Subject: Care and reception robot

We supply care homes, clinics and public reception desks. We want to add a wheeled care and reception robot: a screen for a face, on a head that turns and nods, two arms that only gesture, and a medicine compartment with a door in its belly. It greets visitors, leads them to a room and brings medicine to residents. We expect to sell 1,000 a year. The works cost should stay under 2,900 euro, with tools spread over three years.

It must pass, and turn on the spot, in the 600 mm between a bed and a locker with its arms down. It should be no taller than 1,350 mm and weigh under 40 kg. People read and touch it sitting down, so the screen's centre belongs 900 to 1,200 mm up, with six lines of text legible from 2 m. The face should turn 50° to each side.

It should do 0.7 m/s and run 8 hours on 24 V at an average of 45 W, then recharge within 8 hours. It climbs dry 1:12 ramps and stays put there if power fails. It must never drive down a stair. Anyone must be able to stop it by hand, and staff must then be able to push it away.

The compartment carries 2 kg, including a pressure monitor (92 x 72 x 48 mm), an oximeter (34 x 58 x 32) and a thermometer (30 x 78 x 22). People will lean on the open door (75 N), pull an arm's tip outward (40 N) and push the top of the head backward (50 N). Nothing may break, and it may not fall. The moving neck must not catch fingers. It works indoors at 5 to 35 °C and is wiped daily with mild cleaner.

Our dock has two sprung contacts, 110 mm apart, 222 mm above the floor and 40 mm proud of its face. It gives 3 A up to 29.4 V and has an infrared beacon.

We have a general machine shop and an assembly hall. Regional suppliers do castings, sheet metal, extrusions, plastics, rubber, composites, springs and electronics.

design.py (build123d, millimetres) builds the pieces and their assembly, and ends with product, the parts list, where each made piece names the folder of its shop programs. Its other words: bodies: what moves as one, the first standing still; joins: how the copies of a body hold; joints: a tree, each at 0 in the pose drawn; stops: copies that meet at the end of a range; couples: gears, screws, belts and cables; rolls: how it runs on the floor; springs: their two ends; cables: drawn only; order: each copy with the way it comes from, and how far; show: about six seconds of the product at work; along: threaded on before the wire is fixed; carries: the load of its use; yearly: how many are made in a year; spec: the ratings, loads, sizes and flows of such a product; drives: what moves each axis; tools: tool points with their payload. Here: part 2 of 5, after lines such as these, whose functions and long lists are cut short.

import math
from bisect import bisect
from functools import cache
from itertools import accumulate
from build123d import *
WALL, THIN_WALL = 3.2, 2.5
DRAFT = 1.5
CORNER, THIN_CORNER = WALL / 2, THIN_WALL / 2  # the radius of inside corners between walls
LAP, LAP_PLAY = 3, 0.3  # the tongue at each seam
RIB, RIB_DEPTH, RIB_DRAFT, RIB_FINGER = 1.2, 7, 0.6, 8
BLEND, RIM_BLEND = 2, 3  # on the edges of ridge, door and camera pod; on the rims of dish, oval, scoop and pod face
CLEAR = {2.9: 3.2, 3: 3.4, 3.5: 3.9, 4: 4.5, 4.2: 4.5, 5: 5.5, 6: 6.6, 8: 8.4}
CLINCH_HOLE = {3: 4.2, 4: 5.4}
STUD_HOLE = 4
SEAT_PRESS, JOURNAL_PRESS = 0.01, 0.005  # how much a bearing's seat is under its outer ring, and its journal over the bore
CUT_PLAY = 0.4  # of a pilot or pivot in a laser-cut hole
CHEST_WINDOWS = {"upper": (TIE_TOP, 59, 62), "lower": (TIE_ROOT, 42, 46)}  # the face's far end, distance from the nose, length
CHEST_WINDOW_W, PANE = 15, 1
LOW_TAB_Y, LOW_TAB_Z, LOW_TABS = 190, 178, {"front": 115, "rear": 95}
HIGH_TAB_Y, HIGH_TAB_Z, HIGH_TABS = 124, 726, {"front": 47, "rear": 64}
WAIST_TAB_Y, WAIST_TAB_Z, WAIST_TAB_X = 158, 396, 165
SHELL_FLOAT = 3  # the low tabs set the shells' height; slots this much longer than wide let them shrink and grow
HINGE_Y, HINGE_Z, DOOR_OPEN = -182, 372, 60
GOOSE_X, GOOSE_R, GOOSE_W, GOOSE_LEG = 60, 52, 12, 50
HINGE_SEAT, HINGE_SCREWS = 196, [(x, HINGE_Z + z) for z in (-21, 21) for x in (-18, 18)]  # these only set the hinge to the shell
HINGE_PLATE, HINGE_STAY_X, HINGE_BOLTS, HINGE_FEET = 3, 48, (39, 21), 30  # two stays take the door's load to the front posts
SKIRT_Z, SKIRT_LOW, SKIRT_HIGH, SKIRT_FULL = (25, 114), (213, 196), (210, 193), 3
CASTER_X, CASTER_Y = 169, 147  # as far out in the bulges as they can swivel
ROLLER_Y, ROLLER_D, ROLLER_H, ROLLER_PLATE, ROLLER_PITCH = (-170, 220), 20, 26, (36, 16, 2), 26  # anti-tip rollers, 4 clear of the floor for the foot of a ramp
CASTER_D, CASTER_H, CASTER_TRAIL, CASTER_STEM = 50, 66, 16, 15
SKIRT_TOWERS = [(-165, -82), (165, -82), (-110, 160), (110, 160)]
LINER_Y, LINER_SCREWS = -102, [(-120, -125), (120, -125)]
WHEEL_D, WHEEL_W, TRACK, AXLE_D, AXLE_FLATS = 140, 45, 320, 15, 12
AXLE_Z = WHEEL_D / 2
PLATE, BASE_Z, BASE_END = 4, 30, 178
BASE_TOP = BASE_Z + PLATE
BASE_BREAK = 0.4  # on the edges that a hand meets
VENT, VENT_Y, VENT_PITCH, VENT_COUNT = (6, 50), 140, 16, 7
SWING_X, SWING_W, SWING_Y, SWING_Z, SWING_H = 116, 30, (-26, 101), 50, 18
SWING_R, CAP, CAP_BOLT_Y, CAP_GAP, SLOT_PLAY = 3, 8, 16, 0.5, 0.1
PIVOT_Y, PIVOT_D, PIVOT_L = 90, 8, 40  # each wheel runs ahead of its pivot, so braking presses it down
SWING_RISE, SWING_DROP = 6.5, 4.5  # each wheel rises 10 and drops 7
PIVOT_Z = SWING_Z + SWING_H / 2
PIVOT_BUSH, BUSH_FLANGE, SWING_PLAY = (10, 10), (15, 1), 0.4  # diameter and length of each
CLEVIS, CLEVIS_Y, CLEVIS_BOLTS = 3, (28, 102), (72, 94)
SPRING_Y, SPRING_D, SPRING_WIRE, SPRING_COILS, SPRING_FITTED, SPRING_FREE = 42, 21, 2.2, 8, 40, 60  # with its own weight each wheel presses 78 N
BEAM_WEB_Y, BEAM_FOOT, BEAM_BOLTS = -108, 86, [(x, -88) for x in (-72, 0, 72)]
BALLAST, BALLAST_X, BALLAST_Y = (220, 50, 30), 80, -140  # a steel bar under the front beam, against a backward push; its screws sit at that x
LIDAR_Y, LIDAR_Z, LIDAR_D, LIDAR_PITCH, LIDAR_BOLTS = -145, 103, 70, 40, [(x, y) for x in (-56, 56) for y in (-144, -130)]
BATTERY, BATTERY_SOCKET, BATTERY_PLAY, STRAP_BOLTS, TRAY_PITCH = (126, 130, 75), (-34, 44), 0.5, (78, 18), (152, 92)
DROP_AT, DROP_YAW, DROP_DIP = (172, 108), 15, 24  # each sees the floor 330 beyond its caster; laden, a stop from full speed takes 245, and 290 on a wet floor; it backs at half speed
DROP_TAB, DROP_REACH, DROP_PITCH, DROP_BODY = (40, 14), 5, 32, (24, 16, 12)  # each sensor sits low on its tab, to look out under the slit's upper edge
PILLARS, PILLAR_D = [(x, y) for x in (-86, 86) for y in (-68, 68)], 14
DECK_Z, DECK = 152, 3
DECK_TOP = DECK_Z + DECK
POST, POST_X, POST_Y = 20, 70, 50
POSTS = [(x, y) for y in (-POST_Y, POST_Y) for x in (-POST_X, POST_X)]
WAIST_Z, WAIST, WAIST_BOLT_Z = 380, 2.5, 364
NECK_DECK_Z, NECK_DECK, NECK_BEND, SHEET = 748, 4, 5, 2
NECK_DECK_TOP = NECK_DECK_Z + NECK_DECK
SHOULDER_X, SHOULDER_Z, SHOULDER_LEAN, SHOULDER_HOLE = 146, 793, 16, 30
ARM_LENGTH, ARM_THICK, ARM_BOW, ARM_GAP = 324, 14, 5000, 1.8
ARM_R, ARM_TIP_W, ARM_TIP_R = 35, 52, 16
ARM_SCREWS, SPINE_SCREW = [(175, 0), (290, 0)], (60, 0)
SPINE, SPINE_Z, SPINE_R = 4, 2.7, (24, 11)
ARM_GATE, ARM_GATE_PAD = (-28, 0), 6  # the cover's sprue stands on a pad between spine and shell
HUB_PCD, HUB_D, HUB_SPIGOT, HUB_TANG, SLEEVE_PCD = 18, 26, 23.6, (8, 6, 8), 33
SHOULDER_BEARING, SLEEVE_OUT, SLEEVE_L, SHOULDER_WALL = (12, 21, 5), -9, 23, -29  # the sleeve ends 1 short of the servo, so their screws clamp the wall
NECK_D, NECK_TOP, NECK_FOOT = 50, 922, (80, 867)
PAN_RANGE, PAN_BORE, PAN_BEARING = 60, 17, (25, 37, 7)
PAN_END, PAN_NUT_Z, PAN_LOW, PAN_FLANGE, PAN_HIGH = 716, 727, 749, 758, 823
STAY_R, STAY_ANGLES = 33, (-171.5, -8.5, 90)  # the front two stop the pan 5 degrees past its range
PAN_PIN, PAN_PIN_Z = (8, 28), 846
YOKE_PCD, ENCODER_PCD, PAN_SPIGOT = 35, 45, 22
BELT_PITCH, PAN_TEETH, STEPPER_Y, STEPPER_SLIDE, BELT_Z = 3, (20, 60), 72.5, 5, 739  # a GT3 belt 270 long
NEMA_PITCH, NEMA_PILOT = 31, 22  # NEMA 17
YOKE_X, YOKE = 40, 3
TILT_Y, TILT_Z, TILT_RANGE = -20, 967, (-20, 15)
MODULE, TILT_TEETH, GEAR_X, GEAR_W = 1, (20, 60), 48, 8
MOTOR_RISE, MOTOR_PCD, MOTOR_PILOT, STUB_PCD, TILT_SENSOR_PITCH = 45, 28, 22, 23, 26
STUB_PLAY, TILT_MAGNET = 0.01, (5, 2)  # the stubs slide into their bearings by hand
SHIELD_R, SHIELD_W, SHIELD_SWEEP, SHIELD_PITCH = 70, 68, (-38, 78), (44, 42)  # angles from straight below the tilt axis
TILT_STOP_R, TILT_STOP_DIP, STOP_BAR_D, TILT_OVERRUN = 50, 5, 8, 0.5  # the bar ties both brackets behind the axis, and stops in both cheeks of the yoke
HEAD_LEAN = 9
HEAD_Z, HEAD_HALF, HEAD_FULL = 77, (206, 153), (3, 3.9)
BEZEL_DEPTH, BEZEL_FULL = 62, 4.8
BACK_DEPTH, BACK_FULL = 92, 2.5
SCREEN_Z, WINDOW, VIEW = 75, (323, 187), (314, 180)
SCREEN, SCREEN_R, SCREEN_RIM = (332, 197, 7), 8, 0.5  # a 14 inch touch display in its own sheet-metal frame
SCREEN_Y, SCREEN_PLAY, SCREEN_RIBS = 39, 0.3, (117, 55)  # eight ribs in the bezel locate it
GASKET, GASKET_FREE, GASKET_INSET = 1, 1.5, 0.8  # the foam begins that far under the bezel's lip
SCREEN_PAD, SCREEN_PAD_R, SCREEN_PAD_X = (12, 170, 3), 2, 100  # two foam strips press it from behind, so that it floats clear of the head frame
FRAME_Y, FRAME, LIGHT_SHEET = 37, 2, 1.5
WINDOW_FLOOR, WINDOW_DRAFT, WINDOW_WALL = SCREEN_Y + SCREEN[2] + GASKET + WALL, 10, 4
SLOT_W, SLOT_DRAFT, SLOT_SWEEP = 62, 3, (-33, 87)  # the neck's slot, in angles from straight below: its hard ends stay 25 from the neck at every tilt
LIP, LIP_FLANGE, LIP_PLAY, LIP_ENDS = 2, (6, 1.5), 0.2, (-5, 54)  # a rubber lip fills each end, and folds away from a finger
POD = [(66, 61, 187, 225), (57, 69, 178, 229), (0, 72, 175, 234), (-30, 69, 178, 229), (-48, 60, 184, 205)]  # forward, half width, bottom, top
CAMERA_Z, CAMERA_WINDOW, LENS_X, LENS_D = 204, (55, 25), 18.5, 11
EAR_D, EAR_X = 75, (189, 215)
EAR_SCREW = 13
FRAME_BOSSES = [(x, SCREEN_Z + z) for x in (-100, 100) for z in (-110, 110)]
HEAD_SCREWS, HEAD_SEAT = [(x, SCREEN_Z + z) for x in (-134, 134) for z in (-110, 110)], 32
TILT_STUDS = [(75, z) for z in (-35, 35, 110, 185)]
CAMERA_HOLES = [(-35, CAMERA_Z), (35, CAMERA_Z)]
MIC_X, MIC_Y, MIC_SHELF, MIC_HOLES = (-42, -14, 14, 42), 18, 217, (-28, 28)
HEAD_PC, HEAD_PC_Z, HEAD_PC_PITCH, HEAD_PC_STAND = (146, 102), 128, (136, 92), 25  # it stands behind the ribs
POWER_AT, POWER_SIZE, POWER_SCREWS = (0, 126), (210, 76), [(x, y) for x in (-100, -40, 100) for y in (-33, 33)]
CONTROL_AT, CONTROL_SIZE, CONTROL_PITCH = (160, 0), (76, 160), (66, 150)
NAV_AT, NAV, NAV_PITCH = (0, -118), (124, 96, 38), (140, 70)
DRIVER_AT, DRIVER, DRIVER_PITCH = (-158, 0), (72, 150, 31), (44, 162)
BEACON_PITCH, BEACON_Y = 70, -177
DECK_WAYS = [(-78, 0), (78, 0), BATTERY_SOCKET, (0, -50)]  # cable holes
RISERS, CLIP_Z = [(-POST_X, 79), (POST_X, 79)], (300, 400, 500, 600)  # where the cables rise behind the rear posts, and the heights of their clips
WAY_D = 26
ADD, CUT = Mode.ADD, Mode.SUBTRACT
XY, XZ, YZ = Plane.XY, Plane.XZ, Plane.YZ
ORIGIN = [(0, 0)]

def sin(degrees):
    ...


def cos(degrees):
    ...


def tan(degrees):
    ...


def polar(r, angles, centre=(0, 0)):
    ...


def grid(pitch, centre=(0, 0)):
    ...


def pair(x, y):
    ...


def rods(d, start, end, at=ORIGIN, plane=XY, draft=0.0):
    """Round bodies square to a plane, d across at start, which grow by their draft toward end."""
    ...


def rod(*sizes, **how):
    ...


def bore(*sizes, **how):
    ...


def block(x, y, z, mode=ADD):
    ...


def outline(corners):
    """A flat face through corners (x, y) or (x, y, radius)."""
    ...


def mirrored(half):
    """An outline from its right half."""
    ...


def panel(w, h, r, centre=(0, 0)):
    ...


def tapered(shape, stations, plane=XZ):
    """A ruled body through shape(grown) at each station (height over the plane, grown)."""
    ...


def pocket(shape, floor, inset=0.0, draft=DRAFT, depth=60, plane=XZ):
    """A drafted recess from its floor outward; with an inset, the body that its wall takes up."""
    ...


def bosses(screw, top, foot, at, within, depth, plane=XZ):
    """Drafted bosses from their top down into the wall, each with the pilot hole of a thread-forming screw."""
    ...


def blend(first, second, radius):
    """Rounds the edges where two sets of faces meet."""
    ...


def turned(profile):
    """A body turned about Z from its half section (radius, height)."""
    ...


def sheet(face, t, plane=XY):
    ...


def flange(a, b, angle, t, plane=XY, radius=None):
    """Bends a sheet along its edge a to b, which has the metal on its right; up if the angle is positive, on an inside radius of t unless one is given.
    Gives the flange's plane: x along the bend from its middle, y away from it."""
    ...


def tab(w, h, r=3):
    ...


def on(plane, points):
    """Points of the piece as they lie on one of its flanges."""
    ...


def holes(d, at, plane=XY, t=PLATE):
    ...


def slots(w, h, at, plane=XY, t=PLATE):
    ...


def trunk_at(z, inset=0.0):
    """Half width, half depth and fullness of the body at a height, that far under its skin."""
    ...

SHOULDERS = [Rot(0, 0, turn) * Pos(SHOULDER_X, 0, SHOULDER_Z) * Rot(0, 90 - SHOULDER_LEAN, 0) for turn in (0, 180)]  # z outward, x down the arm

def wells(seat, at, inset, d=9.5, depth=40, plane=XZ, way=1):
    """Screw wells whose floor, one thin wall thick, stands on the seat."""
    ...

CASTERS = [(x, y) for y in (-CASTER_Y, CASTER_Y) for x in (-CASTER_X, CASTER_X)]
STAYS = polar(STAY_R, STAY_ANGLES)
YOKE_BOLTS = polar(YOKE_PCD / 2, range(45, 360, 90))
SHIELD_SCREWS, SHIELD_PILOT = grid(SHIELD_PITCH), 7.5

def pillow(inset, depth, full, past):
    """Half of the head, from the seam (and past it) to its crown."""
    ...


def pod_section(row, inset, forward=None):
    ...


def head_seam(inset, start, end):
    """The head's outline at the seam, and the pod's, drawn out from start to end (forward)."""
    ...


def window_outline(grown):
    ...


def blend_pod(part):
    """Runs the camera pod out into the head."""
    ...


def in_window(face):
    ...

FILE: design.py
@cache
def bezel_form(inset, past=0.0):
    """The head's front with the camera pod and the screen's recess, that far under its skin."""
    with BuildPart() as part:
        add(pillow(inset, BEZEL_DEPTH, BEZEL_FULL, past))
        face, shoulder, seam = POD[:3]
        add(Solid.make_loft([pod_section(face, inset / 2, face[0] - inset), pod_section(shoulder, inset, shoulder[0] - inset / 2), pod_section(seam, inset, -past)], ruled=True))
        if not inset:
            blend_pod(part)
            fillet(part.faces().filter_by(GeomType.PLANE).sort_by(Axis.Y)[0].edges(), RIM_BLEND)
        tall = WINDOW_WALL if inset == WALL else 0  # the display's seat is cut from this wall
        add(pocket(lambda g: window_outline(g + 0.4 - tall * tan(WINDOW_DRAFT)), WINDOW_FLOOR - tall, inset, WINDOW_DRAFT, 14 + tall), mode=CUT)
        if inset == WALL:
            blend(part.faces().filter_by(GeomType.BSPLINE).sort_by(SortBy.AREA)[-2:], part.faces().filter_by(in_window), CORNER)
            fillet(part.faces().filter_by(GeomType.PLANE).sort_by(Axis.Y)[0].edges(), CORNER)
    return part.part.solid()


def sector(first, last):
    """All that lies between two angles about the tilt axis, counted from straight below toward the back."""
    corners = polar(150, [angle - 90 for angle in (first, (first + last) / 2, last)])
    return Solid.extrude(YZ.offset(-SLOT_W) * outline([(0, 0), *corners]), (2 * SLOT_W, 0, 0))


def neck_slot(grown=0.0):
    """The room for the neck in the head's underside; its flanks have draft from the seam."""
    (first, last), more = SLOT_SWEEP, math.degrees(grown / SHIELD_R)
    flanks = mirrored([(SLOT_W / 2 + grown - abs(y) * tan(SLOT_DRAFT), y) for y in (-160, 0, 160)])
    return sector(first - more, last + more) & Solid.extrude(Pos(0, 0, -160) * flanks, (0, 0, 320))


def ear_holes():
    return [rods(EAR_D + 1, s * (EAR_X[0] - 6), s * EAR_X[1], [(0, HEAD_Z)], YZ)[0] for s in (1, -1)]


MIC_PORTS, MIC_PORT_D = [(x, -MIC_Y) for x in MIC_X], 2


def screen_outline(grown):
    return panel(SCREEN[0] + 2 * grown, SCREEN[1] + 2 * grown, SCREEN_R + grown, (0, SCREEN_Z))


def screen_ribs():
    """Two ribs edge-on to each side of the display, from the window's lip outward."""
    (x, z), (w, h), reach = SCREEN_RIBS, WINDOW, 11
    ribs = [((RIB, reach), at) for at in grid((2 * x, h + reach + 4), (0, SCREEN_Z))] + [((reach, RIB), at) for at in grid((w + reach + 4, 2 * z), (0, SCREEN_Z))]
    return [tapered(lambda g: panel(*(v + 2 * g for v in size), 0.3, at), [(SCREEN_Y + 1, 0), (BEZEL_DEPTH, (BEZEL_DEPTH - SCREEN_Y) * tan(RIB_DRAFT))]) for size, at in ribs]


def make_bezel(drilled=True):
    with BuildPart() as part:
        add(bezel_form(0))
        add(head_seam((WALL + LAP_PLAY) / 2, 1, -LAP))
        add(bezel_form(WALL, LAP + 1), mode=CUT)
        inside = bezel_form(WALL / 2)
        bosses(3.5, FRAME_Y, 70, FRAME_BOSSES, inside, depth=13)
        bosses(3.5, HEAD_SEAT, 70, HEAD_SCREWS, inside, depth=14)
        add([rib & inside for rib in screen_ribs()])
        add(tapered(screen_outline, [(WINDOW_FLOOR - WALL, SCREEN_PLAY), (SCREEN_Y, SCREEN_PLAY + 0.2)]), mode=CUT)
        add(Solid.extrude(XZ.offset(WINDOW_FLOOR + 0.5) * window_outline(0), (0, WALL + 1, 0)), mode=CUT)
        w, h = CAMERA_WINDOW
        add(Solid.extrude(XZ.offset(POD[0][0] - PANE) * panel(w + 0.4, h + 0.4, h, (0, CAMERA_Z)), (0, -2, 0)), mode=CUT)
        bore(LENS_D + 2, POD[0][0] - 5, POD[0][0], pair(LENS_X, CAMERA_Z), XZ)
        add(ear_holes(), mode=CUT)
        add(neck_slot(), mode=CUT)
        if drilled:
            bore(MIC_PORT_D, MIC_SHELF + 8, MIC_SHELF + 20, MIC_PORTS)
    return part.part


def head_wells(inset):
    return wells(HEAD_SEAT, HEAD_SCREWS, inset, d=8, depth=HEAD_SEAT + BACK_DEPTH, way=-1)


@cache
def head_back_form(inset, past=0.0):
    with BuildPart() as part:
        add(pillow(inset, -BACK_DEPTH, BACK_FULL, past))
        seam, shoulder, tail = POD[2:]
        add(Solid.make_loft([pod_section(seam, inset, past), pod_section(shoulder, inset, shoulder[0] + inset / 2), pod_section(tail, inset, tail[0] + inset)], ruled=True))
    return part.part.solid()


def make_head_back():
    with BuildPart() as part:
        add(head_back_form(0))
        add(head_seam((WALL - LAP_PLAY) / 2, -LAP - LAP_PLAY, 1), mode=CUT)
        add(head_back_form(WALL, 1), mode=CUT)
        clip = head_back_form(WALL / 2) + Solid.make_box(400, 45, 300, Plane((-200, -40, -75)))
        add([tower & clip for tower in rods(8 + 2 * THIN_WALL, HEAD_SEAT, -BACK_DEPTH, HEAD_SCREWS, XZ, draft=1)])
        add(head_wells(0), mode=CUT)
        bore(CLEAR[3.5], HEAD_SEAT + 1, HEAD_SEAT - 4, HEAD_SCREWS, XZ)
        add(ear_holes(), mode=CUT)
        add(neck_slot(), mode=CUT)
        for k in range(5):
            add(Solid.extrude(XZ.offset(-70) * panel(90, 3, 2, (0, HEAD_Z + 20 + 8 * k)), (0, 30, 0)), mode=CUT)
    return part.part


def chin(inset):
    return pillow(inset, BEZEL_DEPTH, BEZEL_FULL, (LAP + 1) * (inset >= WALL))


def nape(inset):
    return pillow(inset, -BACK_DEPTH, BACK_FULL, inset >= WALL)


def neck_lip(shell, sweep, tilt):
    """A flap flush with a shell in one end of the slot, on a flange that lies inside the shell. Its edge clears the neck at that tilt."""
    wide, thick = LIP_FLANGE
    with BuildPart() as part:
        add(shell(0) & neck_slot(-LIP_PLAY))
        add(shell(WALL) & neck_slot(wide))
        add(shell(WALL + thick), mode=CUT)
        add(shell(LIP) & neck_slot(-LIP_PLAY - LIP), mode=CUT)
        add(sector(*sweep), mode=Mode.INTERSECT)
        bore(NECK_D + 8, -20, -110, [(0, -TILT_Y)], Plane(Rot(HEAD_LEAN - tilt, 0, 0)))
    return part.part


def make_front_neck_lip():
    return neck_lip(chin, (SLOT_SWEEP[0] - 15, LIP_ENDS[0]), TILT_RANGE[1])


def make_rear_neck_lip():
    return neck_lip(nape, (LIP_ENDS[1], SLOT_SWEEP[1] + 15), TILT_RANGE[0])


def ear_form(inset):
    r, top = EAR_D / 2 - inset, EAR_X[1] - EAR_X[0] - inset
    with BuildPart() as part:
        with BuildSketch(XZ) as half:
            with BuildLine():
                Polyline((0, top), (0, -inset), (r, -inset), (r - 0.6, top - 4))
                TangentArc((0, top), (r - 0.6, top - 4), tangent=(1, 0))
            make_face()
            fillet(half.vertices().sort_by_distance((r, top, 0))[0], 5 - inset)
        revolve(axis=Axis.Z)
    return part.part.solid()


def make_ear_cap():
    with BuildPart() as part:
        add(ear_form(0))
        add(ear_form(THIN_WALL), mode=CUT)
        bosses(2.9, 0, 30, pair(EAR_SCREW, 0), ear_form(THIN_WALL / 2), depth=20, plane=XY)
    return part.part


def make_camera_window():
    with BuildPart() as part:
        with BuildSketch():
            SlotOverall(*CAMERA_WINDOW)
            with Locations(*pair(LENS_X, 0)):
                Circle(LENS_D / 2 + 0.2, mode=CUT)
        extrude(amount=PANE)
    return part.part


def make_chest_window(name):
    with BuildPart() as part:
        with BuildSketch():
            RectangleRounded(CHEST_WINDOW_W, CHEST_WINDOWS[name][2], 1)
        extrude(amount=PANE)
    return part.part


def make_upper_window():  # both chest windows are of a black acrylic that passes near infrared
    return make_chest_window("upper")


def make_lower_window():
    return make_chest_window("lower")


GASKET_WINDOW = (*(v + 2 * GASKET_INSET for v in WINDOW), 2 + GASKET_INSET)


def make_screen_gasket():
    with BuildPart() as part:
        with BuildSketch():
            RectangleRounded(*SCREEN[:2], SCREEN_R)
            RectangleRounded(*GASKET_WINDOW, mode=CUT)
        extrude(amount=GASKET_FREE)
    return part.part


def make_screen_pad():
    with BuildPart() as part:
        sheet(panel(*SCREEN_PAD[:2], SCREEN_PAD_R), SCREEN_PAD[2])
    return part.part


# ================================================================ arms, drawn with x down the arm and z outward
def arm_outline(grown):
    r, tip = ARM_R + grown, ARM_TIP_W / 2 + grown
    lean = math.degrees(math.atan((ARM_R - ARM_TIP_W / 2) / ARM_LENGTH))
    with BuildSketch() as sketch:
        with BuildLine():
            left, right = polar(r, (90 - lean, lean - 90))
            Polyline(left, (ARM_LENGTH + grown, tip), (ARM_LENGTH + grown, -tip), right)
            ThreePointArc(right, (-r, 0), left)
        make_face()
        fillet(sketch.vertices().group_by(Axis.X)[-1], ARM_TIP_R + grown)
    return sketch.sketch.face()


def arm_bow(height):
    """All that lies under the arm's curve at that height over its inner face; it runs straight over the shoulder."""
    straight, reach = 30, ARM_LENGTH + 80
    with BuildPart() as part:
        with BuildSketch(XZ):
            with BuildLine():
                end = (reach, height - (reach - straight) ** 2 / 2 / ARM_BOW)
                TangentArc((straight, height), end, tangent=(1, 0))
                Polyline(end, (reach, -80), (-120, -80), (-120, height), (straight, height))
            make_face()
        extrude(amount=120, both=True)
    return part.part.solid()


def arm_drop(x):
    return -(x - 30) ** 2 / 2 / ARM_BOW


@cache
def arm_form(inset):
    with BuildPart() as part:
        add(tapered(arm_outline, [(-15, 0.4 - inset), (ARM_THICK + 5, -0.6 - inset)], XY))
        add(arm_bow(ARM_THICK - inset), mode=Mode.INTERSECT)
        crown = part.faces().filter_by(lambda f: f.normal_at().Z > 0.9)
        fillet([e for f in crown for e in f.edges() if sum(any(e.is_same(o) for o in g.edges()) for g in crown) == 1], 6 - inset)
    return part.part.solid()


def make_arm_shell():
    with BuildPart() as part:
        add(arm_form(0))
        add(arm_bow(0), mode=CUT)
        add(arm_form(THIN_WALL), mode=CUT)
        inside, top = arm_form(THIN_WALL / 2), SPINE_Z + SPINE
        add(tapered(lambda g: panel(1.3 + 2 * g, 2 * SPINE_R[1] + 2 * g, 0.4, ARM_SCREWS[0]), [(top + 0.1, 0), (ARM_THICK, 0.15)], XY) & inside)  # bears on the spine
        for x, y in ARM_SCREWS:
            bosses(2.9, arm_drop(x) + 4.8, ARM_THICK + 1, [(x, y)], inside, depth=7.9, plane=XY)
        bosses(2.9, top, ARM_THICK + 1, [SPINE_SCREW], inside, depth=6.1, plane=XY)
    return part.part


HUB_BOLTS = polar(HUB_PCD / 2, (0, 120, 240))


def make_arm_cover():
    with BuildPart() as part:
        add(tapered(arm_outline, [(-15, 0.1 - THIN_WALL), (ARM_THICK + 5, -0.9 - THIN_WALL)], XY))
        add(arm_bow(THIN_WALL), mode=Mode.INTERSECT)
        add(arm_bow(0), mode=CUT)
        for x, y in ARM_SCREWS:
            rod(10.5, arm_drop(x) + 4.8, arm_drop(x) + 1.2, [(x, y)], draft=2)
            bore(6.4, arm_drop(x) + 2.6, arm_drop(x) - 2, [(x, y)], draft=2)
            bore(CLEAR[2.9], arm_drop(x), arm_drop(x) + 6, [(x, y)])
        rod(ARM_GATE_PAD, 1, SPINE_Z, [ARM_GATE])
        holes(HUB_SPIGOT + 0.3, ORIGIN)
        holes(6.4, [SPINE_SCREW])
    return part.part


# ================================================================ chassis
SWINGS = [SWING_X, -SWING_X]
CLEVIS_HOLES, SPRINGS = [(x, y) for x in SWINGS for y in CLEVIS_BOLTS], [(x, SPRING_Y) for x in SWINGS]
BEAM_HOLES = [(side * x, side * y) for side in (1, -1) for x, y in BEAM_BOLTS]
STRAP_HOLES, TRAY_HOLES = grid([2 * v for v in STRAP_BOLTS]), grid(TRAY_PITCH)
ROLLER_HOLES = [at for y in ROLLER_Y for at in pair(ROLLER_PITCH / 2, y)]
VENTS = [((k - (VENT_COUNT - 1) / 2) * VENT_PITCH, VENT_Y) for k in range(VENT_COUNT)]


def make_base_plate(broken=True):
    side, (front, back) = SWING_X + SWING_W / 2, CLEVIS_Y
    flank = [(100, -BASE_END, 10), (120, -160, 10), (120, front - 10, 6), (side, front - 2, 6), (side, back + 2, 6), (120, back + 10, 6), (120, 160, 10), (100, BASE_END, 10)]
    tongue = [(ROLLER_PLATE[0] / 2 + 24, BASE_END, 10), (ROLLER_PLATE[0] / 2, ROLLER_Y[1] + ROLLER_PLATE[1] / 2, 6)]
    with BuildPart() as part:
        sheet(mirrored(flank + tongue), PLATE)
        slots(*VENT, VENTS)
        if broken:
            under, *_, top = part.faces().sort_by(Axis.Z)
            chamfer(under.edges() + top.outer_wire().edges(), BASE_BREAK)
        holes(CLEAR[6], PILLARS)
        holes(CLEAR[6], pair(BALLAST_X, BALLAST_Y))
        holes(CLEAR[5], SPRINGS + CLEVIS_HOLES + BEAM_HOLES)
        holes(4, STRAP_HOLES + TRAY_HOLES + ROLLER_HOLES)
        add(Solid.extrude(panel(*(v + 2 * BATTERY_PLAY for v in BATTERY[:2]), 6), (0, 0, PLATE)), mode=CUT)
    return part.part


CAP_Z = AXLE_Z + AXLE_D / 2
AXLE_FLOOR, SWING_HEAD = AXLE_Z - AXLE_D / 2 - SWING_Z, CAP_Z - CAP_GAP - SWING_Z
THREAD_DEPTH, POST_WAY = 14, 12.5


def make_swing_arm():
    w, (front, back) = SWING_W / 2, SWING_Y
    with BuildPart() as part:
        block((-w, w), SWING_Y, (0, SWING_HEAD))
        fillet(part.edges().filter_by(Axis.Z), SWING_R)
        block((-w, w), (-front, back), (SWING_H, SWING_HEAD), CUT)
        block((-w, w), [side * (AXLE_FLATS + SLOT_PLAY) / 2 for side in (-1, 1)], (AXLE_FLOOR, SWING_HEAD), CUT)
        tapped(6, SWING_HEAD, -1, THREAD_DEPTH, [(0, -CAP_BOLT_Y), (0, CAP_BOLT_Y)])
        holes(POST_WAY, [(0, SPRING_Y)], t=SWING_H)
        bore(PIVOT_BUSH[0], -w, w, [(PIVOT_Y, SWING_H / 2)], YZ)
    return part.part


CLEVIS_HALF = SWING_W / 2 + BUSH_FLANGE[1] + SWING_PLAY / 2 + CLEVIS


def make_swing_clevis():
    edge, root, eye, (front, back) = CLEVIS_HALF - 2 * CLEVIS, BASE_TOP + 2 * CLEVIS, 10, CLEVIS_Y
    corners = [(back, root), (front, root), (front, root + 12, 5), (PIVOT_Y - eye, PIVOT_Z + eye, eye), (back, PIVOT_Z + eye, eye)]
    with BuildPart() as part:
        block((-edge, edge), CLEVIS_Y, (0, CLEVIS))
        for side, (a, b) in ((1, (back, front)), (-1, (front, back))):
            ear = flange((side * edge, a), (side * edge, b), 90, CLEVIS)
            place = lambda points: [(*on(ear, [(0, y, z - BASE_TOP)])[0], *r) for y, z, *r in points]
            sheet(outline(place(corners)), CLEVIS, ear)
            holes(PIVOT_D, place([(PIVOT_Y, PIVOT_Z)]), ear, CLEVIS)
        holes(CLEAR[5], [(0, y) for y in (*CLEVIS_BOLTS, SPRING_Y)])
    return part.part


PITCHES = {2.5: 0.45, 3: 0.5, 4: 0.7, 5: 0.8, 6: 1, 8: 1.25}


def tapped(d, mouth, way, depth, at=ORIGIN, plane=XY):
    """Blind tapped holes, drilled three pitches deeper."""
    bore(d, mouth, mouth + way * depth, at, plane)
    bore(d - PITCHES[d], mouth, mouth + way * (depth + 3 * PITCHES[d]), at, plane)


def make_axle_cap():
    with BuildPart() as part:
        sheet(panel(SWING_W, 2 * CAP_BOLT_Y + 19, 4), CAP)
        holes(CLEAR[6], [(0, -CAP_BOLT_Y), (0, CAP_BOLT_Y)], t=CAP)
    return part.part


CASTER_EYE = 16


def make_caster_beam():  # one in front and one behind
    edge, half, end = BEAM_WEB_Y - 2 * PLATE, 110, CASTER_X + CASTER_EYE
    front, back, web = -CASTER_Y - CASTER_EYE, -CASTER_Y + CASTER_EYE, CASTER_H - BASE_TOP - 3 * PLATE
    with BuildPart() as part:
        sheet(mirrored([(end, front, CASTER_EYE - 1), (end, back, CASTER_EYE - 1), (half, edge - PLATE), (half, edge)]), PLATE)
        down = flange((-half, edge), (half, edge), -90, PLATE)
        sheet(mirrored([(half, 0), (half, web / 2), (BEAM_FOOT, web - PLATE), (BEAM_FOOT, web)]), PLATE, down)
        foot = flange((-BEAM_FOOT, web), (BEAM_FOOT, web), 90, PLATE, down)
        sheet(tab(2 * BEAM_FOOT, 26, 6), PLATE, foot)
        holes(CLEAR[5], on(foot, [(x, y, 0) for x, y in BEAM_BOLTS]), foot)
        holes(CLEAR[8], CASTERS[:2])
        holes(4, LIDAR_BOLTS)
    return part.part


POST_Z, POST_STEM, POST_GUIDE, DROOP_SLEEVE = BASE_TOP + CLEVIS, 9, 14, (15, 9.3)


def swing_stop(angle, d):
    """Where the arm, raised by that angle, meets a round stop on the spring's post, over the post's foot."""
    return round(PIVOT_Z + math.copysign(SWING_H / 2, angle) / cos(angle) + (PIVOT_Y - SPRING_Y + d / 2) * tan(angle) - POST_Z, 1)


BUMP_H, DROOP_H, SEAT_H = swing_stop(SWING_RISE, POST_GUIDE), swing_stop(-SWING_DROP, DROOP_SLEEVE[0]), SWING_Z + SWING_H + SPRING_FITTED - POST_Z
SPRING_POST = [(POST_STEM / 2 - 0.4, 0), (POST_STEM / 2, 0.4), (POST_STEM / 2, BUMP_H), (POST_GUIDE / 2, BUMP_H), (POST_GUIDE / 2, SEAT_H)]
POST_HEX, POST_THREAD = (22, 4), 11


def make_spring_post():
    with BuildPart() as part:
        turned([(0, 0), *SPRING_POST, (0, SEAT_H)])
        with BuildSketch(XY.offset(SEAT_H)):
            RegularPolygon(POST_HEX[0] / 2, 6, major_radius=False)
        extrude(amount=POST_HEX[1])
        tapped(5, 0, 1, POST_THREAD)
    return part.part


def ring(outer, inner, height, start=0):
    with BuildPart() as part:
        rod(outer, start, start + height)
        bore(inner, start, start + height)
    return part.part


def make_droop_sleeve():
    return ring(*DROOP_SLEEVE, DROOP_H)


def make_wheel_spring():
    return ring(SPRING_D, SPRING_D - 2 * SPRING_WIRE, SPRING_FITTED)


def hat(half, width, rise, foot, bolts, y=0):
    """The legs and feet of a hat section whose top, 2 half wide, lies rise over the ground."""
    leg = rise - 3 * SHEET
    for a, b in (((half, y + width / 2), (half, y - width / 2)), ((-half, y - width / 2), (-half, y + width / 2))):
        down = flange(a, b, -90, SHEET)
        sheet(tab(width, leg, 0), SHEET, down)
        sole = flange((-width / 2, leg), (width / 2, leg), 90, SHEET, down)
        sheet(tab(width, foot, 4), SHEET, sole)
        holes(CLEAR[4], on(sole, [(u, v, 0) for u, v in bolts if u * a[0] > 0]), sole, SHEET)


def make_laser_bracket():
    with BuildPart() as part:
        block((-38, 38), (LIDAR_Y - 28, LIDAR_Y + 28), (0, SHEET))
        hat(38, 56, LIDAR_Z - SHEET - CASTER_H - PLATE, 21, LIDAR_BOLTS, LIDAR_Y)
        holes(CLEAR[3], grid((LIDAR_PITCH, LIDAR_PITCH), (0, LIDAR_Y)))
    return part.part


PAD, PAD_GAP, PAD_SIZE, PAD_R = 6, 4, (110, 50), 5
STRAP_Z = BASE_Z + BATTERY[2] + PAD_GAP


def make_battery_strap():
    x, y, band, arm = BATTERY[0] / 2 + BATTERY_PLAY - SHEET, BATTERY[1] / 2 + BATTERY_PLAY - SHEET, 28, 15
    with BuildPart() as part:
        quarter = [(arm, -y), (arm, -band, 4), (x, -band)]
        sheet(mirrored(quarter + [(c[0], -c[1], *c[2:]) for c in quarter[::-1]]), SHEET)
        hat(x, 2 * band, STRAP_Z - BASE_TOP, 19, STRAP_HOLES)
        for side in (1, -1):
            sheet(tab(2 * arm, 20), SHEET, flange((-side * arm, side * y), (side * arm, side * y), -90, SHEET))
    return part.part


def make_battery_tray():  # four screws from below let the battery out
    ear, waist, end, root = TRAY_PITCH[0] / 2 + 8, STRAP_BOLTS[0] - 6, BATTERY[1] / 2, TRAY_PITCH[1] / 2 - 14
    quarter = [(ear, -end, 8), (ear, -root, 5), (waist, -root, 5)]
    with BuildPart() as part:
        sheet(mirrored(quarter + [(x, -y, r) for x, y, r in quarter[::-1]]), SHEET)
        holes(CLEAR[4], TRAY_HOLES)
    return part.part


def make_battery_pad():
    with BuildPart() as part:
        sheet(panel(*PAD_SIZE, PAD_R), PAD)
    return part.part


PILLAR_L = DECK_Z - BASE_TOP


def make_pillar():
    with BuildPart() as part:
        rod(PILLAR_D, 0, PILLAR_L)
        chamfer(part.edges().filter_by(GeomType.CIRCLE), 0.5)
        tapped(6, 0, 1, THREAD_DEPTH + 1)
        tapped(6, PILLAR_L, -1, THREAD_DEPTH + 1)
    return part.part


def make_ballast_bar():
    w, deep, high = BALLAST
    with BuildPart() as part:
        block((-w / 2, w / 2), (-deep / 2, deep / 2), (0, high))
        tapped(6, 0, 1, THREAD_DEPTH + 1, pair(BALLAST_X, 0))
    return part.part


def make_slit_liner():
    half, deep, full = trunk_at(SKIRT_Z[1], WALL + 3)
    edge = LINER_Y - LIGHT_SHEET
    rim = lambda x: (x, -deep * (1 - (abs(x) / half) ** full) ** (1 / full) + tan(DRAFT) * abs(x) / 4)
    side = half * (1 - (-edge / deep) ** full) ** (1 / full) - 4
    with BuildPart() as part:
        with BuildSketch():
            with BuildLine():
                knee = rim(150)
                ThreePointArc((-knee[0], knee[1]), rim(0), knee)
                ThreePointArc(knee, rim(192), (side, edge - 8))
                ThreePointArc((-knee[0], knee[1]), rim(-192), (-side, edge - 8))
                Polyline((side, edge - 8), (side, edge), (-side, edge), (-side, edge - 8))
            make_face()
        extrude(amount=LIGHT_SHEET)
        sheet(tab(2 * side, DECK_Z - SKIRT_Z[1] - 2 * LIGHT_SHEET - 2), LIGHT_SHEET, flange((-side, edge), (side, edge), 90, LIGHT_SHEET))
        holes(LIDAR_D + 3, [(0, LIDAR_Y)])
        holes(CLEAR[3.5], LINER_SCREWS)
    return part.part


# ================================================================ frame
POWER_HOLES, CONTROL_HOLES = [(POWER_AT[0] + x, POWER_AT[1] + y) for x, y in POWER_SCREWS], grid(CONTROL_PITCH, CONTROL_AT)
UNIT_SCREWS = grid(NAV_PITCH, NAV_AT) + grid(DRIVER_PITCH, DRIVER_AT)
BEACON_SCREWS = pair(BEACON_PITCH / 2, BEACON_Y + 4) + pair(BEACON_PITCH / 2, -BEACON_Y - 4)
TAB_W = 24


def tab_edge(side, x, root, edge):
    """The corners of a tab's root on the right half of a deck's outline."""
    return [(x - TAB_W / 2, side * edge), (x - TAB_W / 2, side * root), (x + TAB_W / 2, side * root), (x + TAB_W / 2, side * edge)][::-side]


def shell_tab(x, y, angle, reach, t, radius=None):
    """A tab for a body shell, with its screw at reach; gives its plane."""
    side = math.copysign(1, y)
    leaf = flange((x - side * TAB_W / 2, y), (x + side * TAB_W / 2, y), angle, t, radius=radius)
    sheet(tab(TAB_W, reach + 9, 5), t, leaf)
    return leaf


def shell_tabs(tabs, root, angle, reach, t, play, radius=None):
    """Four tabs for the body shells: slots with that play in front, clinch nuts behind."""
    for x, y in pair(tabs["front"], -root):
        slots(*(CLEAR[4.2] + v for v in play), [(0, reach)], shell_tab(x, y, angle, reach, t, radius), t)
    for x, y in pair(tabs["rear"], root):
        holes(CLINCH_HOLE[4], [(0, reach)], shell_tab(x, y, angle, reach, t, radius), t)


DROP_ROOTS = [Pos(i * DROP_AT[0], j * DROP_AT[1], 0) * Rot(0, 0, 90 - 90 * j - i * j * DROP_YAW) for j in (1, -1) for i in (1, -1)]  # y outward; the rear pair first


def drop_edge(root):
    """The corners of a drop sensor's tab in the deck's outline, with a relief on each side."""
    w = DROP_TAB[0] / 2
    return [tuple((root * Pos(x, y)).position)[:2] for x, y in ((w + DECK, -DECK), (w, -DECK), (w, 0), (-w, 0), (-w, -DECK), (-w - DECK, -DECK))]

def make_deck():
    root, edge = LOW_TAB_Y - 2 * DECK, LOW_TAB_Y - 3 * DECK
    with BuildPart() as part:
        sheet(mirrored([*tab_edge(-1, LOW_TABS["front"], root, edge), (145, -edge, 10), *drop_edge(DROP_ROOTS[2]), (206, -96, 8),
                        (206, 96, 8), *drop_edge(DROP_ROOTS[0]), (145, edge, 10), *tab_edge(1, LOW_TABS["rear"], root, edge)]), DECK)
        shell_tabs(LOW_TABS, root, 90, LOW_TAB_Z - DECK_TOP - DECK, DECK, (SHELL_FLOAT, 0))
        for corner in DROP_ROOTS:
            leaf = flange(*drop_edge(corner)[3:1:-1], 90 - DROP_DIP, DECK)
            sheet(tab(*DROP_TAB), DECK, leaf)
            holes(3, pair(DROP_PITCH / 2, DROP_REACH), leaf, DECK)
        holes(CLEAR[6], PILLARS)
        holes(CLEAR[5], POSTS)
        holes(3, SKIRT_TOWERS + BEACON_SCREWS)
        holes(CLINCH_HOLE[4], UNIT_SCREWS)
        holes(CLINCH_HOLE[3], POWER_HOLES + CONTROL_HOLES)
        holes(WAY_D, DECK_WAYS)
    return part.part


WAIST_BOLTS = pair(POST_Y, WAIST_BOLT_Z)


def make_waist_bracket():  # ties both shells to two posts at half height, and its nose backs their seam
    edge, half, root = POST_X + POST / 2 + 2 * WAIST, POST_Y + POST / 2, WAIST_TAB_Y - 2 * WAIST
    near, far, nose = WAIST_TAB_X - TAB_W / 2, WAIST_TAB_X + TAB_W / 2, round(trunk_at(WAIST_Z + WAIST, WALL + 1)[0])
    rear = [(nose, 14, 10), (far, root - 24, 10), (far, root), (near, root), (near, root - 10, 5), (edge + 6, half, 5), (edge, half)]
    with BuildPart() as part:
        sheet(outline([(x, -y, *r) for x, y, *r in rear[::-1]] + rear), WAIST)
        for side in (1, -1):
            window = [(edge + 16, 10, 6), (nose - 22, 10, 6), (WAIST_TAB_X - 2, root - 32, 6), (edge + 16, half - 12, 6)]
            add(Solid.extrude(outline([(x, side * y, r) for x, y, r in window]), (0, 0, WAIST)), mode=CUT)
            reach = WAIST_TAB_Z - WAIST_Z - 2 * WAIST
            holes(CLINCH_HOLE[4], [(0, reach)], shell_tab(WAIST_TAB_X, side * root, 90, reach, WAIST), WAIST)
        foot = flange((edge, -half), (edge, half), -90, WAIST)
        sheet(tab(2 * half, WAIST_Z - WAIST_BOLT_Z + 6, 5), WAIST, foot)
        holes(CLEAR[5], on(foot, [(0, y, z - WAIST_Z) for y, z in WAIST_BOLTS]), foot, WAIST)
    return part.part


POST_L = NECK_DECK_Z - DECK_TOP
POST_SLOT = [(3.1, 10), (3.1, 8.2), (5.5, 8.2), (5.5, 6.7), (2.7, 3.9)]  # a 20 x 20 profile with slot 6
POST_QUARTER = [(9.2, 10), *POST_SLOT, *[(-x, y) for x, y in POST_SLOT[::-1]], (-9.2, 10)]
POST_SECTION = [(round(x * cos(a) - y * sin(a), 3), round(x * sin(a) + y * cos(a), 3)) for a in range(0, 360, 90) for x, y in POST_QUARTER]


def make_post():
    with BuildPart() as part:
        sheet(outline(POST_SECTION), POST_L)
        bore(5 - PITCHES[5], 0, POST_L)
        bore(5, 0, THREAD_DEPTH + 2)
        bore(5, POST_L, POST_L - THREAD_DEPTH - 2)
    return part.part


NEMA_HOLES = grid((NEMA_PITCH, NEMA_PITCH), (0, STEPPER_Y))
SLEEVE_BOLTS = polar(SLEEVE_PCD / 2, (60, 180, 300))
SLEEVE_PILOT, PAN_PILOT = 24, 44
PAN_FEET = polar(STAY_R, (30, 150, 270))


def make_neck_deck():
    t, r, wing = NECK_DECK, NECK_BEND, 38
    root = HIGH_TAB_Y - t - r
    edge, centre = root - t, (SHOULDERS[0] * Pos(0, 0, SHOULDER_WALL)).position
    fold = centre.X + ((centre.Z - NECK_DECK_TOP - r) * sin(SHOULDER_LEAN) - t - r) / cos(SHOULDER_LEAN)
    with BuildPart() as part:
        sheet(mirrored([*tab_edge(-1, HIGH_TABS["front"], root, edge), (72, -edge, 6), (fold - t, -62, 10), (fold - t, -wing), (fold, -wing), (fold, wing), (fold - t, wing),
                        (fold - t, 66, 10), (88, edge, 4), *tab_edge(1, HIGH_TABS["rear"], root, edge)]), t)
        shell_tabs(HIGH_TABS, root, -90, NECK_DECK_Z - r - HIGH_TAB_Z, t, (0.3, SHELL_FLOAT), r)
        for side, shoulder in zip((1, -1), SHOULDERS):
            wall = flange((side * fold, side * wing), (side * fold, -side * wing), 90 + SHOULDER_LEAN, t, radius=r)
            axis, *bolts = on(wall, [(Pos(0, 0, -NECK_DECK_Z) * shoulder * Pos(*p, 0)).position for p in ORIGIN + SLEEVE_BOLTS])
            sheet(outline([(-wing, 0), (wing, 0), (wing, 18, 6), (20, axis[1] + 24, 12), (-20, axis[1] + 24, 12), (-wing, 18, 6)]), t, wall)
            holes(SLEEVE_PILOT + CUT_PLAY, [axis], wall, t)
            holes(CLEAR[3], bolts, wall, t)
        holes(CLEAR[5], POSTS + PAN_FEET)
        holes(PAN_PILOT + CUT_PLAY, ORIGIN)
        holes(WAY_D, RISERS)
        slots(NEMA_PILOT + CUT_PLAY, NEMA_PILOT + CUT_PLAY + STEPPER_SLIDE, [(0, STEPPER_Y)])
        slots(CLEAR[3], CLEAR[3] + STEPPER_SLIDE, NEMA_HOLES)
    return part.part


# ================================================================ shoulders
SLEEVE_FLANGE = (SLEEVE_L + SHOULDER_WALL - SLEEVE_OUT, 4)  # where it starts, and how thick it is
SLEEVE_OUTSIDE = [(SLEEVE_PILOT / 2 - 0.4, 0), (SLEEVE_PILOT / 2, 0.4), (SLEEVE_PILOT / 2, SLEEVE_FLANGE[0]), (20.5, SLEEVE_FLANGE[0]), (20.5, sum(SLEEVE_FLANGE)),
                  (13, sum(SLEEVE_FLANGE)), (13, SLEEVE_L - 0.5), (12.5, SLEEVE_L)]


def seats(bearing, length, through):
    """A bore with a bearing's seat and a lead-in at each end, from the bottom up."""
    r, w = (bearing[1] - SEAT_PRESS) / 2, bearing[2]
    return [(r + 0.3, 0), (r, 0.3), (r, w), (through / 2, w), (through / 2, length - w), (r, length - w), (r, length - 0.3), (r + 0.3, length)]


SLEEVE_INSIDE = seats(SHOULDER_BEARING, SLEEVE_L, 18)


def make_shoulder_sleeve():
    with BuildPart() as part:
        turned(SLEEVE_OUTSIDE + SLEEVE_INSIDE[::-1])
        holes(CLEAR[3], SLEEVE_BOLTS, t=SLEEVE_L)
    return part.part


CLIP_Z_HUB = SLEEVE_OUT - SLEEVE_L
HUB_END, HUB_FACE, HUB_JOURNAL = CLIP_Z_HUB - 2.5 - HUB_TANG[2], ARM_GAP + SPINE_Z, (SHOULDER_BEARING[0] + JOURNAL_PRESS) / 2
HUB_STEM = [(HUB_TANG[0] / 2 - 0.4, HUB_END), (HUB_TANG[0] / 2, HUB_END + 0.4), (HUB_TANG[0] / 2, CLIP_Z_HUB - 2.5), (5.6, CLIP_Z_HUB - 2.5), (HUB_JOURNAL, CLIP_Z_HUB - 2.1),
            (HUB_JOURNAL, SLEEVE_OUT), (7.25, SLEEVE_OUT), (7.25, SLEEVE_OUT + 1), (HUB_D / 2, SLEEVE_OUT + 1)]
HUB_NOSE = [(HUB_D / 2, ARM_GAP), (HUB_SPIGOT / 2, ARM_GAP), (HUB_SPIGOT / 2, HUB_FACE - 0.3), (HUB_SPIGOT / 2 - 0.3, HUB_FACE), (4, HUB_FACE), (4, HUB_FACE + 2), (3.6, HUB_FACE + 2.4)]
HUB_GROOVE = (11.5, 1.1)  # for a DIN 471 circlip


def make_shoulder_hub():
    with BuildPart() as part:
        turned([(0, HUB_END), *HUB_STEM, *HUB_NOSE, (0, HUB_NOSE[-1][1])])
        add(ring(13, *HUB_GROOVE, CLIP_Z_HUB - HUB_GROOVE[1]), mode=CUT)
        for side in (1, -1):
            block((-5, 5), sorted((side * HUB_TANG[1] / 2, side * 5)), (HUB_END, HUB_END + HUB_TANG[2]), CUT)
        bore(3, HUB_FACE, SLEEVE_OUT + 1, HUB_BOLTS)
    return part.part


def make_arm_spine():  # carries the arm's mouldings on the hub
    (root, tip), eye = SPINE_R, ARM_SCREWS[0]
    lean = math.degrees(math.asin((root - tip) / eye[0]))
    (a, b, c), (d, e, f) = polar(root, (90 - lean, 180, lean - 90)), polar(tip, (lean - 90, 0, 90 - lean), eye)
    with BuildPart() as part:
        with BuildSketch():
            with BuildLine():
                ThreePointArc(a, b, c)
                Line(c, d)
                ThreePointArc(d, e, f)
                Line(f, a)
            make_face()
        extrude(amount=SPINE)
        holes(8 + CUT_PLAY, ORIGIN)
        holes(CLEAR[3], [*HUB_BOLTS, SPINE_SCREW])
        holes(CLEAR[6], [eye])
    return part.part


# ================================================================ pan unit
PAN_L = PAN_HIGH - PAN_LOW
PAN_RIM = STAY_R + 6
PAN_OUTSIDE = [(PAN_PILOT / 2 - 0.5, 0), (PAN_PILOT / 2, 0.5), (PAN_PILOT / 2, NECK_DECK_TOP - PAN_LOW), (PAN_RIM, NECK_DECK_TOP - PAN_LOW), (PAN_RIM, PAN_L - 0.5), (PAN_RIM - 0.5, PAN_L)]
PAN_WAIST = (48, PAN_FLANGE - PAN_LOW, PAN_L - 12)  # diameter, from, to
PAN_INSIDE = seats(PAN_BEARING, PAN_L, 33)
ENCODER_BOLTS = polar(ENCODER_PCD / 2, (30, 150, 270))


def make_pan_housing():
    with BuildPart() as part:
        turned(PAN_OUTSIDE + PAN_INSIDE[::-1])
        add(ring(2 * PAN_RIM + 2, PAN_WAIST[0], PAN_WAIST[2] - PAN_WAIST[1], PAN_WAIST[1]), mode=CUT)
        bore(5, 0, PAN_WAIST[1], PAN_FEET)
        bore(6, PAN_WAIST[2], PAN_L, STAYS)
        tapped(3, PAN_L, -1, 8, ENCODER_BOLTS)
    return part.part


SHAFT_TOP = NECK_TOP - SHEET - PAN_END
SHAFT_THREAD, SHAFT_RELIEF = PAN_NUT_Z + 0.5 - PAN_END, (22.8, 2.5)
SHAFT_WAIST = (30, PAN_PIN_Z + PAN_PIN[0] - PAN_END, SHAFT_TOP - 10)  # diameter, from, to
SHAFT_STEM = [(11.5, 0), (12.5, 1), (12.5, PAN_HIGH - PAN_END), (14.25, PAN_HIGH - PAN_END), (14.25, PAN_HIGH + 1 - PAN_END), (14.7, PAN_HIGH + 1 - PAN_END), (15, PAN_HIGH + 1.3 - PAN_END),
              (15, PAN_PIN_Z - PAN_PIN[0] - PAN_END), (22, PAN_PIN_Z - PAN_PIN[0] - PAN_END)]
SHAFT_NOSE = [(22, SHAFT_TOP - 0.5), (21.5, SHAFT_TOP), (PAN_SPIGOT / 2, SHAFT_TOP), (PAN_SPIGOT / 2, SHAFT_TOP + 4), (PAN_SPIGOT / 2 - 0.5, SHAFT_TOP + 4.5)]
PULLEY_SCREW_Z = PAN_NUT_Z + 3.5
SHAFT_FLAT = (11.9, 7)  # for the pulley's set screw


def make_pan_shaft():
    r, top = PAN_BORE / 2, SHAFT_NOSE[-1][1]
    with BuildPart() as part:
        turned([(r, 0.8), (r + 0.8, 0), *SHAFT_STEM, *SHAFT_NOSE, (r + 0.8, top), (r, top - 0.8)])
        add(ring(26, *SHAFT_RELIEF, SHAFT_THREAD - SHAFT_RELIEF[1]), mode=CUT)
        block((-8, 8), (-14, -SHAFT_FLAT[0]), [PULLEY_SCREW_Z - PAN_END + s * SHAFT_FLAT[1] / 2 for s in (-1, 1)], CUT)
        add(ring(46, SHAFT_WAIST[0], SHAFT_WAIST[2] - SHAFT_WAIST[1], SHAFT_WAIST[1]), mode=CUT)
        bore(4, SHAFT_WAIST[2], SHAFT_TOP, YOKE_BOLTS)
        bore(PAN_PIN[0], 0, 23, [(0, PAN_PIN_Z - PAN_END)], XZ)
    return part.part


PAN_SPACER = (28.5, 25.2, PAN_L - 2 * PAN_BEARING[2])


def make_pan_spacer():
    return ring(*PAN_SPACER)


# ================================================================ tilt unit
GEAR_CENTRES = MODULE * sum(TILT_TEETH) / 2
MOTOR_AT = polar(GEAR_CENTRES, [MOTOR_RISE], (TILT_Y, TILT_Z))[0]
MOTOR_BOLTS = polar(MOTOR_PCD / 2, range(0, 360, 90), MOTOR_AT)
TILT_SENSOR_BOLTS = [(TILT_Y, TILT_Z + s * TILT_SENSOR_PITCH / 2) for s in (-1, 1)]
TILT_STOP_AT = polar(TILT_STOP_R, [-TILT_STOP_DIP])[0]  # in the head: backward, up
TILT_BEARING = (8, 16, 5, 18, 1.1)  # F688: bore, outside, width, flange and its thickness
YOKE_HALF, TILT_SEAT = 26, TILT_BEARING[1] - SEAT_PRESS


def make_yoke():
    edge, root = YOKE_X - 2 * YOKE, NECK_TOP + 2 * YOKE
    (my, mz), (ty, tz) = MOTOR_AT, (TILT_Y, TILT_Z)
    rear = ty + TILT_STOP_R + 11
    foot = [(rear, tz - 17, 25), (YOKE_HALF + 2, root + 3, 3), (YOKE_HALF, root), (-YOKE_HALF, root), (-YOKE_HALF, root + 12, 5), (ty - 19, tz - 8, 10)]
    cheeks = {1: foot + [(ty - 19, tz + 12, 12), (my - 9, mz + 22, 18), (my + 22, mz + 22, 20), (rear, tz + 11, 12)],
              -1: foot + [(ty - 19, tz + 20, 12), (ty + 8, tz + 20, 8), (ty + 22, tz + 3, 12), (rear, tz + 16, 12)]}
    first, last = (turn + way * TILT_OVERRUN - HEAD_LEAN - TILT_STOP_DIP for turn, way in zip(TILT_RANGE, (-1, 1)))
    with BuildPart() as part:
        block((-edge, edge), (-YOKE_HALF, YOKE_HALF), (0, YOKE))
        for side, corners in cheeks.items():
            cheek = flange((side * edge, side * YOKE_HALF), (side * edge, -side * YOKE_HALF), 90, YOKE)
            place = lambda points: [(-side * p[0], p[1] - root, *p[2:]) for p in points]
            sheet(outline(place(corners)), YOKE, cheek)
            holes(TILT_SEAT, place([(ty, tz)]), cheek, YOKE)
            for d, at in [(MOTOR_PILOT, [MOTOR_AT]), (CLEAR[3], MOTOR_BOLTS)] if side > 0 else [(CLEAR[3], TILT_SENSOR_BOLTS)]:
                holes(d, place(at), cheek, YOKE)
            with BuildSketch(cheek):
                SlotArc(Edge.make_three_point_arc(*place(polar(TILT_STOP_R, (first, (first + last) / 2, last), (ty, tz)))), STOP_BAR_D + 0.8)
            extrude(amount=YOKE, mode=CUT)
        holes(PAN_SPIGOT + CUT_PLAY, ORIGIN)
        holes(CLEAR[4], YOKE_BOLTS)
        holes(CLEAR[2.9], SHIELD_SCREWS)
    return part.part


BACKLASH = 0.1


def teeth(count):
    """The outline of an involute spur gear of 20 degrees, with a tooth on +x."""
    pitch, involute = MODULE * count / 2, lambda a: math.degrees(math.tan(a) - a)
    base, root, tip = pitch * cos(20), pitch - 1.25 * MODULE, pitch + MODULE
    half = lambda r: math.degrees((math.pi * MODULE - 2 * BACKLASH) / 4 / pitch) + involute(math.radians(20)) - involute(math.acos(min(base / r, 1)))
    start = max(base, root)
    radii = [start + (tip - start) * (k / 4) ** 1.5 for k in range(5)]
    edges = []
    for k in range(count):
        at = lambda r, turn: Vector(*polar(r, [360 * k / count + turn])[0])
        for side in (-1, 1):
            edges.append(Edge.make_spline([at(r, side * half(r)) for r in radii]))
            if root < base:
                edges.append(Edge.make_line(at(root, side * half(root)), at(base, side * half(base))))
        edges.append(Edge.make_three_point_arc(at(tip, -half(tip)), at(tip, 0), at(tip, half(tip))))
        edges.append(Edge.make_three_point_arc(at(root, half(root)), at(root, 180 / count), at(root, 360 / count - half(root))))
    return Face(Wire(edges))


STUB_BOLTS, STUB_D = polar(STUB_PCD / 2, (60, 180, 300)), 12
GEAR_BOLTS = polar(22, (-55, 55))  # they keep the wheel on its bracket while the head is off
PINION_HUB, PINION_L, MOTOR_SHAFT = (16, 6.5), 16, 8


def make_tilt_wheel():
    with BuildPart() as part:
        sheet(teeth(TILT_TEETH[1]), GEAR_W)
        holes(STUB_D, ORIGIN, t=GEAR_W)
        holes(3, STUB_BOLTS + GEAR_BOLTS, t=GEAR_W)
    return part.part


def make_tilt_pinion():
    with BuildPart() as part:
        rod(PINION_HUB[0], 0, PINION_HUB[1])
        sheet(teeth(TILT_TEETH[0]), PINION_L - PINION_HUB[1], XY.offset(PINION_HUB[1]))
        holes(MOTOR_SHAFT, ORIGIN, t=PINION_L)
        bore(3, 0, PINION_HUB[0], [(0, PINION_HUB[1] / 2)], YZ)
    return part.part


BRACKET_X = GEAR_X + GEAR_W
STUB_X = BRACKET_X + YOKE
STUB_SHOULDER = YOKE_X + TILT_BEARING[4] - STUB_X
STUB_JOURNAL, STUB_TIP = (TILT_BEARING[0] - STUB_PLAY) / 2, STUB_SHOULDER - TILT_BEARING[2] - 3
STUB_STEM = [(3.5, STUB_TIP), (STUB_JOURNAL, STUB_TIP + 1), (STUB_JOURNAL, STUB_SHOULDER), (5.2, STUB_SHOULDER), (5.2, STUB_SHOULDER + 1), (STUB_D / 2 - 0.5, STUB_SHOULDER + 1),
             (STUB_D / 2 - 0.02, STUB_SHOULDER + 1.5), (STUB_D / 2 - 0.02, 0), (15, 0)]
STUB_HEAD, STUB_POCKET = [(15, 2.6), (14.6, 3)], (TILT_MAGNET[0] + 0.1, TILT_MAGNET[1])


def make_stub_axle():  # its steel isn't magnetic, as one tip carries the tilt encoder's magnet
    with BuildPart() as part:
        turned([(0, STUB_TIP), *STUB_STEM, *STUB_HEAD, (0, STUB_HEAD[-1][1])])
        bore(STUB_POCKET[0], STUB_TIP, STUB_TIP + STUB_POCKET[1])
        bore(CLEAR[3], 0, 3, STUB_BOLTS)
    return part.part


STOP_BAR_THREAD = 10


def make_stop_bar():
    with BuildPart() as part:
        rod(STOP_BAR_D, -BRACKET_X, BRACKET_X)
        chamfer(part.edges().filter_by(GeomType.CIRCLE), 0.3)
        for side in (1, -1):
            tapped(4, side * BRACKET_X, -side, STOP_BAR_THREAD)
    return part.part


HEAD_PC_HOLES = grid(HEAD_PC_PITCH, (0, HEAD_PC_Z))
FRAME_STUDS = [p for x, z in TILT_STUDS for p in pair(x, z)]


def make_right_tilt_bracket():  # x forward, y up: a rib up the whole head frame, and a tail under the motor for the stop bar
    edge, low, high = FRAME_Y - FRAME - 2 * YOKE, TILT_STUDS[0][1] - 8, TILT_STUDS[-1][1] + 8
    rib = [(edge, low), (edge, high), (edge - 8, high, 5), (edge - 13, 75, 20), (7, 45, 20), (7, 21, 10)]
    tail = [(-8, 19, 12), (-20, 8, 6), (-TILT_STOP_R - 10, 6, 10), (-TILT_STOP_R - 10, -18, 10), (-12, -28, 15), (edge - 12, low, 6)]
    with BuildPart() as part:
        sheet(outline(rib + tail), YOKE)
        foot = flange((edge, high), (edge, low), 90, YOKE)
        sheet(tab(high - low, 21, 5), YOKE, foot)
        holes(CLEAR[4], on(foot, [(0, z, x - BRACKET_X) for x, z in TILT_STUDS]), foot, YOKE)
        holes(CLEAR[5], on(foot, [(0, z, x - BRACKET_X) for x, z in HEAD_PC_HOLES[2:]]), foot, YOKE)
        holes(STUB_D + CUT_PLAY, ORIGIN)
        holes(CLINCH_HOLE[3], STUB_BOLTS)
        holes(CLEAR[3], GEAR_BOLTS)
        holes(CLEAR[4], [(-TILT_STOP_AT[0], TILT_STOP_AT[1])])
    return part.part


def make_tilt_bracket():  # the left one, which carries the tilt wheel
    with BuildPart() as part:
        add(mirror(make_right_tilt_bracket(), XZ, mode=Mode.PRIVATE))
    return part.part


def make_head_frame():
    t, arm, tongue, side = FRAME, 22, 56, 118
    ear, shelf = EAR_X[0] - 2 * t, MIC_SHELF - 2 * t
    (x, low), (_, high) = FRAME_BOSSES[2:]
    with BuildPart() as part:
        sheet(mirrored([(BRACKET_X - 8, low + 11, 4), (BRACKET_X, low - 10, 5), (x + 10, low - 10, 5), (side, low + 20, 8), (side, HEAD_Z - arm, 8), (ear, HEAD_Z - arm), (ear, HEAD_Z + arm),
                        (side, HEAD_Z + arm, 8), (side, high - 20, 8), (x + 10, high + 8, 5), (tongue, high + 8, 4), (tongue, shelf)]), t)
        for s in (1, -1):
            leaf = flange((s * ear, HEAD_Z + s * arm), (s * ear, HEAD_Z - s * arm), 90, t)
            sheet(tab(2 * arm, FRAME_Y + 10, 6), t, leaf)
            holes(CLEAR[2.9], pair(EAR_SCREW, FRAME_Y - 2 * t), leaf, t)
        top = flange((-tongue, shelf), (tongue, shelf), 90, t)
        sheet(tab(2 * tongue, FRAME_Y - MIC_Y + 6, 4), t, top)
        holes(CLINCH_HOLE[3], [(u, FRAME_Y - MIC_Y - 2 * t) for u in MIC_HOLES], top, t)
        holes(CLEAR[3.5], FRAME_BOSSES)
        holes(CLINCH_HOLE[3], HEAD_PC_HOLES + CAMERA_HOLES)
        holes(STUD_HOLE, FRAME_STUDS)
        slots(70, 24, [(0, 46)])
        slots(24, 12, [(0, CAMERA_Z - 6)])
    return part.part


# ================================================================ door hinge and chest bracket
HINGE_PIN, EAR_GAP = 6, 1.6  # a nylon washer lies in the gap
HINGE_BACK = HINGE_SEAT - HINGE_PLATE
HINGE_NUTS = grid([2 * v for v in HINGE_BOLTS], (0, HINGE_Z))
STAY_FEET = grid((2 * POST_X, 2 * HINGE_FEET), (0, HINGE_Z))
HINGE_STOP = (HINGE_BACK + HINGE_Y - GOOSE_W / 2 / cos(DOOR_OPEN - GOOSE_LEG)) / tan(DOOR_OPEN - GOOSE_LEG)
